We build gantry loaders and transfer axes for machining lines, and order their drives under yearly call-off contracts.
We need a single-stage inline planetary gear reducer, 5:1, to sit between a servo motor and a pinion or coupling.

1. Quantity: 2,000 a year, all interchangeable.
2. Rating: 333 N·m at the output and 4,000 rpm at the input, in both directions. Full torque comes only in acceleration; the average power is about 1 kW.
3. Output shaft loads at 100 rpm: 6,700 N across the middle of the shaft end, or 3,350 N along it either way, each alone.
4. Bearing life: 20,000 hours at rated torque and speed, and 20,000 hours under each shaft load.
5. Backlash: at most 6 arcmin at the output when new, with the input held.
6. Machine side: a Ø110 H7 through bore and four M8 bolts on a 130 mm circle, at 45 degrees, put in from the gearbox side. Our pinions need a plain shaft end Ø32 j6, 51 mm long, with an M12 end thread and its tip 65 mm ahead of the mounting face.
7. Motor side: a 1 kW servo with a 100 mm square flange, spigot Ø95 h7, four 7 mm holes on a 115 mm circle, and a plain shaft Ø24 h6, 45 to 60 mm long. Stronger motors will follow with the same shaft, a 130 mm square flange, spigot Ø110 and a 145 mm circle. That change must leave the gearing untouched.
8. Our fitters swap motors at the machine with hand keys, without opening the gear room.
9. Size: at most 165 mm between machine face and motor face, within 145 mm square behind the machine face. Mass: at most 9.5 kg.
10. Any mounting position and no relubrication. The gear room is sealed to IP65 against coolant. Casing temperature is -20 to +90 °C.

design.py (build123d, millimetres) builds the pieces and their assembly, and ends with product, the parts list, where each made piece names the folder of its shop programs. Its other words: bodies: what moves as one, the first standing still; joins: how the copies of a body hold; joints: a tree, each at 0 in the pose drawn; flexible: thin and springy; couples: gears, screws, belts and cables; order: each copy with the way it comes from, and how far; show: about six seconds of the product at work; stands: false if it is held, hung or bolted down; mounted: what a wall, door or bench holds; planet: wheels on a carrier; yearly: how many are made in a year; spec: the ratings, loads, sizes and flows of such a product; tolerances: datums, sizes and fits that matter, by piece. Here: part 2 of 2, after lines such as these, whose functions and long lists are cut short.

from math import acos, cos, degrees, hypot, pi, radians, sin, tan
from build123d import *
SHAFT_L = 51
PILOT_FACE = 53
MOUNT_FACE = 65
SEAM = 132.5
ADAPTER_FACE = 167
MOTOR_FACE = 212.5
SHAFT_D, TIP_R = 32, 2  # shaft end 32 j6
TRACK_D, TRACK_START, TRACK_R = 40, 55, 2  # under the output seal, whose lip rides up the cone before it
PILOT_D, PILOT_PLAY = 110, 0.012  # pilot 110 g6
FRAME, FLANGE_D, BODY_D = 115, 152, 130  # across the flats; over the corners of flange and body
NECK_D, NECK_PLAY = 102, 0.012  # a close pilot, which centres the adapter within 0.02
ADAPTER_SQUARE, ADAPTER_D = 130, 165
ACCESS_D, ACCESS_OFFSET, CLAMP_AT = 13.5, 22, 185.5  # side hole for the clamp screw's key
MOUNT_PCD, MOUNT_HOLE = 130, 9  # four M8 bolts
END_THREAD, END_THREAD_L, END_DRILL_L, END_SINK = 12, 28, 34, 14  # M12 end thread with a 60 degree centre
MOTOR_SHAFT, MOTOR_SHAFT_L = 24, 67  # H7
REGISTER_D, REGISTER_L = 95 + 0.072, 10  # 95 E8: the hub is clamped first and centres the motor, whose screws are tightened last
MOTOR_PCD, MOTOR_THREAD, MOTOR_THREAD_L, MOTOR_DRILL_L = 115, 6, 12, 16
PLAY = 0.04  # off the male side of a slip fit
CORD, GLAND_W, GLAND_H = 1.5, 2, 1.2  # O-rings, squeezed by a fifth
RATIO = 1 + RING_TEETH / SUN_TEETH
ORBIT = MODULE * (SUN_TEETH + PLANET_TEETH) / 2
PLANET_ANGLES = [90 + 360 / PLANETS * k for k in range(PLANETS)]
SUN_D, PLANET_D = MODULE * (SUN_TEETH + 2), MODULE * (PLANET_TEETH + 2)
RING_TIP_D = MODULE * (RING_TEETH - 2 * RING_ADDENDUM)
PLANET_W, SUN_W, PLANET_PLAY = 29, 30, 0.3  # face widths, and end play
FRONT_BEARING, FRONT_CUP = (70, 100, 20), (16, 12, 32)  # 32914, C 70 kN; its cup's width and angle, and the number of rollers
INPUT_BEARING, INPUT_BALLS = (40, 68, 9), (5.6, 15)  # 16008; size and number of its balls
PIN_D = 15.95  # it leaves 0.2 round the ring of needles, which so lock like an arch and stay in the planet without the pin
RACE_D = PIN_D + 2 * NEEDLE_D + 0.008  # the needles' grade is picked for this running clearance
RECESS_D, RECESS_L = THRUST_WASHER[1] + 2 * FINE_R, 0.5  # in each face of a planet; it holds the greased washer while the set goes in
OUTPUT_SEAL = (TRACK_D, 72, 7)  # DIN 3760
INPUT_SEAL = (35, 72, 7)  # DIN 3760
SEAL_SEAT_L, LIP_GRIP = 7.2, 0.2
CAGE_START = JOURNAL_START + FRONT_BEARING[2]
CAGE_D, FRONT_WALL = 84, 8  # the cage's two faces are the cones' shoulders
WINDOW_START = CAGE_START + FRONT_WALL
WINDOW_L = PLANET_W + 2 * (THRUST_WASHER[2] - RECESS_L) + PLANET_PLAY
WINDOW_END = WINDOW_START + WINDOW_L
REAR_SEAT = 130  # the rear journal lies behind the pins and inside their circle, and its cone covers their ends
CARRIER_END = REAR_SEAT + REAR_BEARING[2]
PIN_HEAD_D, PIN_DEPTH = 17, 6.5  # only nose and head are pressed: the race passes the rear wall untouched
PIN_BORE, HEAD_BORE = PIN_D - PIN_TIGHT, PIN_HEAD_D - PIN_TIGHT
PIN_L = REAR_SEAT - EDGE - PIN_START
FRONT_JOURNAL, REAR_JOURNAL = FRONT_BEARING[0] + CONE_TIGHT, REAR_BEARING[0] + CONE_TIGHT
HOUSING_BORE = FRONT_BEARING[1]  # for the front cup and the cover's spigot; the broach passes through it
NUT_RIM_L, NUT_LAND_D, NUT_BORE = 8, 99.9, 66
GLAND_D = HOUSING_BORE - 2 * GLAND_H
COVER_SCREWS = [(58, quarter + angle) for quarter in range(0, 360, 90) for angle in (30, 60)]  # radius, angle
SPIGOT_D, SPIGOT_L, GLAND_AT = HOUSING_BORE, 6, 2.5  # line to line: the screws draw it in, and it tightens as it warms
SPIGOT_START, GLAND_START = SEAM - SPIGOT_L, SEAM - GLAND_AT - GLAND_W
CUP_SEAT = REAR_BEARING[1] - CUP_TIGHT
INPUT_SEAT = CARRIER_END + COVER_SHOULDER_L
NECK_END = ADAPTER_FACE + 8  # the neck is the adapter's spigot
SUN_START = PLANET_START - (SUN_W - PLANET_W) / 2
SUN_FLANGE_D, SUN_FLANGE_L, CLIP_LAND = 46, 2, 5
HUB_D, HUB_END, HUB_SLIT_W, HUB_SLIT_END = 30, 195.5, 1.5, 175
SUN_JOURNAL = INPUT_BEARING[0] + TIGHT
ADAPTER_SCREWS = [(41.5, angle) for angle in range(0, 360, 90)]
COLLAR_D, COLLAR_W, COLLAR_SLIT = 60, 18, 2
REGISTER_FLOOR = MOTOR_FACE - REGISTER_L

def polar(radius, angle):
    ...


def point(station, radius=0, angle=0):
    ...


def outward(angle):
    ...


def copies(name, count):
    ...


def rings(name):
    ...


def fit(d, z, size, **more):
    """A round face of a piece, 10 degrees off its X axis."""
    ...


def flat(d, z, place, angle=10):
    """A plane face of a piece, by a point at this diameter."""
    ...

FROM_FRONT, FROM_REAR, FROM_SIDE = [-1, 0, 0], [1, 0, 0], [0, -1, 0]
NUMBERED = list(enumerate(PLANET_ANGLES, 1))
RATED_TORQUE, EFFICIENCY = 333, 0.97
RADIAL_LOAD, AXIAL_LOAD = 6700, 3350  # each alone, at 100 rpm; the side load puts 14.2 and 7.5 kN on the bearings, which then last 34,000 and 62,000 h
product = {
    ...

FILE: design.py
    "order": [
        *[{"group": f"planet set {k}", "steps": [
            {"put": [f"Planet gear-{k}"]},
            {"put": [f"Thrust washer-{2 * k - 1}"], "from": FROM_FRONT, "travel": 10},
            {"put": [f"Needle set-{k}"], "from": FROM_REAR, "travel": 35},
            {"put": [f"Thrust washer-{2 * k}"], "from": FROM_REAR, "travel": 10}]} for k, _ in NUMBERED],
        {"group": "carrier", "steps": [
            {"put": ["Carrier-1"]},
            # One gripper holds a planet by the teeth that stand out of its window until the other has pressed its pin home
            *[step for k, angle in NUMBERED for step in (
                {"put": [f"@planet set {k}"], "from": outward(angle), "travel": 45},
                {"put": [f"Planet pin-{k}"], "from": FROM_REAR, "travel": 70})],
            {"put": ["Rear bearing inner-1"], "from": FROM_REAR, "travel": 25},
            {"put": ["Front bearing inner-1"], "from": FROM_FRONT, "travel": 95}]},
        {"group": "sun", "steps": [
            {"put": ["Sun shaft-1"]},
            {"put": rings("Input bearing"), "from": FROM_REAR, "travel": 50},
            {"put": ["Shaft circlip-1"], "from": FROM_REAR, "travel": 45}]},
        {"group": "cover", "steps": [
            {"put": ["Rear cover-1"]},
            {"put": ["Rear bearing outer-1"], "from": FROM_FRONT, "travel": 30},
            {"put": ["Dowel-2"], "from": FROM_REAR, "travel": 10},
            {"put": ["O-ring-2"], "from": FROM_FRONT, "travel": 10}]},
        {"group": "nut", "steps": [
            {"put": ["Ring nut-1"]},
            {"put": ["O-ring-1"], "from": FROM_REAR, "travel": 10}]},
        {"group": "clamp", "steps": [
            {"put": ["Clamp collar-1"]},
            {"put": ["Clamp screw-1"], "from": FROM_SIDE, "travel": 50}]},
        {"put": ["Housing-1"]},
        {"put": ["Dowel-1"], "from": FROM_REAR, "travel": 15},
        {"put": ["@cover"], "from": FROM_REAR, "travel": 20},
        {"put": copies("Cover screw, thread lock", len(COVER_SCREWS)), "from": FROM_REAR, "travel": 50},
        {"put": ["@carrier"], "from": FROM_FRONT, "travel": 105},
        {"put": ["Front bearing outer-1"], "from": FROM_FRONT, "travel": 90},
        {"put": ["@nut"], "from": FROM_FRONT, "travel": 70},
        {"put": ["Output seal-1"], "from": FROM_FRONT, "travel": 65},
        {"put": ["@sun"], "from": FROM_REAR, "travel": 90},
        {"put": ["Bore circlip-1"], "from": FROM_REAR, "travel": 45},
        {"put": ["Input seal-1"], "from": FROM_REAR, "travel": 40},
        {"put": ["@clamp"], "from": FROM_REAR, "travel": 25},
        {"put": ["Collar stop screw, thread lock-1"], "from": FROM_SIDE, "travel": 25},
        {"put": ["Motor adapter-1"], "from": FROM_REAR, "travel": 35},
        {"put": copies("Adapter screw, thread lock", len(ADAPTER_SCREWS)), "from": FROM_REAR, "travel": 60},
    ],
    "show": [{"move": {"input": 360 * RATIO}, "seconds": 4, "steady": True}, {"move": {"input": 0}, "seconds": 2.5}],
    "stands": False,
    "mounted": ["Housing-1"],
    "tolerances": {
        "Housing": {"general": "ISO 2768-mK", "datums": [[*polar(FRAME / 2 - 1, 10), 0], [*polar(PILOT_D / 2, 10), -5]], "features": [
            fit(PILOT_D - PILOT_PLAY, -5, "h6"), fit(HOUSING_BORE, FRONT_CUP[0] / 2, "js6", position=0.01, ra=0.8),
            fit(HOUSING_BORE, SEAM - 2 - MOUNT_FACE, "js6", position=0.01, ra=0.8),
            {"at": [RING_TIP_D / 2, 0, WINDOW_START + WINDOW_L / 2 - MOUNT_FACE], "size": "H8", "position": 0.02}]},
        "Ring nut": {"general": "ISO 2768-mK", "features": [
            fit(OUTPUT_SEAL[1], SEAL_SEAT_L / 2, "H8", position=0.05, ra=1.6), fit(NUT_LAND_D, NUT_RIM_L + 1, "h8"),
            fit(GLAND_D, MOUNT_FACE - GLAND_W / 2 - PILOT_FACE, "h8", ra=1.6)]},
        "Carrier": {"general": "ISO 2768-mK", "datums": [[*polar(CAGE_D / 2 - 3, 10), CAGE_START], [*polar(FRONT_JOURNAL / 2, 10), CAGE_START - 10]], "features": [
            fit(SHAFT_D, SHAFT_L / 2, [-0.005, 0.011], ra=0.8), fit(TRACK_D, TRACK_START + 3, "h8", ra=0.4), fit(FRONT_JOURNAL, CAGE_START - 10, "js5"),
            fit(REAR_JOURNAL, REAR_SEAT + 10, "js5", position=0.01), flat(REAR_JOURNAL + 8, REAR_SEAT, 0.05, PLANET_ANGLES[0] + 60),
            *[{"at": [*polar(ORBIT, angle), z], "d": d, "size": "js5", "position": 0.015}
              for angle in PLANET_ANGLES for d, z in ((PIN_BORE, WINDOW_START - 3), (HEAD_BORE, WINDOW_END + 3))],
            *[flat(2 * ORBIT, z, 0.05, PLANET_ANGLES[0] + 24) for z in (WINDOW_START, WINDOW_END)]]},
        "Sun shaft": {"general": "ISO 2768-mK", "datums": [[*polar(SUN_FLANGE_D / 2 - 1, 10), INPUT_SEAT - SUN_START], [*polar(SUN_JOURNAL / 2, 10), INPUT_SEAT + 5 - SUN_START]], "features": [
            {"at": [SUN_D / 2, 0, SUN_W / 2], "position": 0.02},  # the hob tops the teeth, so their tips show their run-out
            fit(SUN_JOURNAL, INPUT_SEAT + 5 - SUN_START, "js5"), fit(INPUT_SEAL[0], NECK_END - 5 - SUN_START, "h8", ra=0.4),
            fit(MOTOR_SHAFT, NECK_END - 5 - SUN_START, "H7", position=0.01), fit(HUB_D - PLAY, CLAMP_AT - SUN_START, "js6")]},
        "Planet gear": {"general": "ISO 2768-mK", "datums": [[*polar(RACE_D / 2 + 1, 10), RECESS_L], [*polar(RACE_D / 2, 10), PLANET_W / 2]], "features": [
            {"at": [PLANET_D / 2, 0, PLANET_W / 2], "position": 0.02},
            fit(RACE_D, PLANET_W / 2, "js5", ra=0.4), flat(RACE_D + 2, PLANET_W - RECESS_L, 0.05)]},
        "Planet pin": {"general": "ISO 2768-mK", "features": [fit(PIN_D, PIN_L / 2, "js5", ra=0.2), fit(PIN_HEAD_D, PIN_L - 3, "js5")]},
        "Clamp collar": {"general": "ISO 2768-mK", "features": [fit(HUB_D, COLLAR_W / 2, "H7")]},
        "Rear cover": {"general": "ISO 2768-mK", "datums": [[*polar(FRAME / 2 - 1, 10), 0], [*polar(SPIGOT_D / 2, 10), -1]], "features": [
            fit(SPIGOT_D, -1, "js6"), fit(GLAND_D, GLAND_START + GLAND_W / 2 - SEAM, "h8", ra=1.6), fit(CUP_SEAT, CARRIER_END - 7 - SEAM, "js6", position=0.015),
            fit(INPUT_BEARING[1], INPUT_SEAT + 5 - SEAM, "H6", position=0.02), fit(INPUT_SEAL[1], NECK_END - 4 - SEAM, "H8", ra=1.6),
            fit(NECK_D - NECK_PLAY, NECK_END - 4 - SEAM, "js6", position=0.025)]},
        "Motor adapter": {"general": "ISO 2768-mK", "features": [fit(NECK_D, 4, "H6"), fit(REGISTER_D, REGISTER_FLOOR + 5 - ADAPTER_FACE, "H8", position=0.02)]},
    },
    "spec": {
        "size": [MOTOR_FACE, ADAPTER_SQUARE, ADAPTER_SQUARE],
        "grams": 8500,
        "ip": 65,  # of the gear room only: the clamp's room is open at the side hole
        "rpm": 4000, "celsius": [-20, 90],
        "mates": [["Housing-1", f"PCD {MOUNT_PCD}"], ["Motor adapter-1", f"PCD {MOTOR_PCD}"], ["Carrier-1", f"M{END_THREAD}"]],
        "work": [{"drive": "input", "by": "motor", "out": "output", "travel": 360 / RATIO, "newtons": RATED_TORQUE * 1000,
                  "rated": round(RATED_TORQUE / RATIO / EFFICIENCY) * 1000}],
        "loads": [{"joint": "output", "newton_metres": RATED_TORQUE},
                  {"on": "Carrier-1", "newtons": RADIAL_LOAD, "way": [0, 0, -1], "at": point(SHAFT_L / 2)},
                  *[{"on": "Carrier-1", "newtons": AXIAL_LOAD, "way": way, "at": point(0)} for way in (FROM_FRONT, FROM_REAR)]],
    },
}
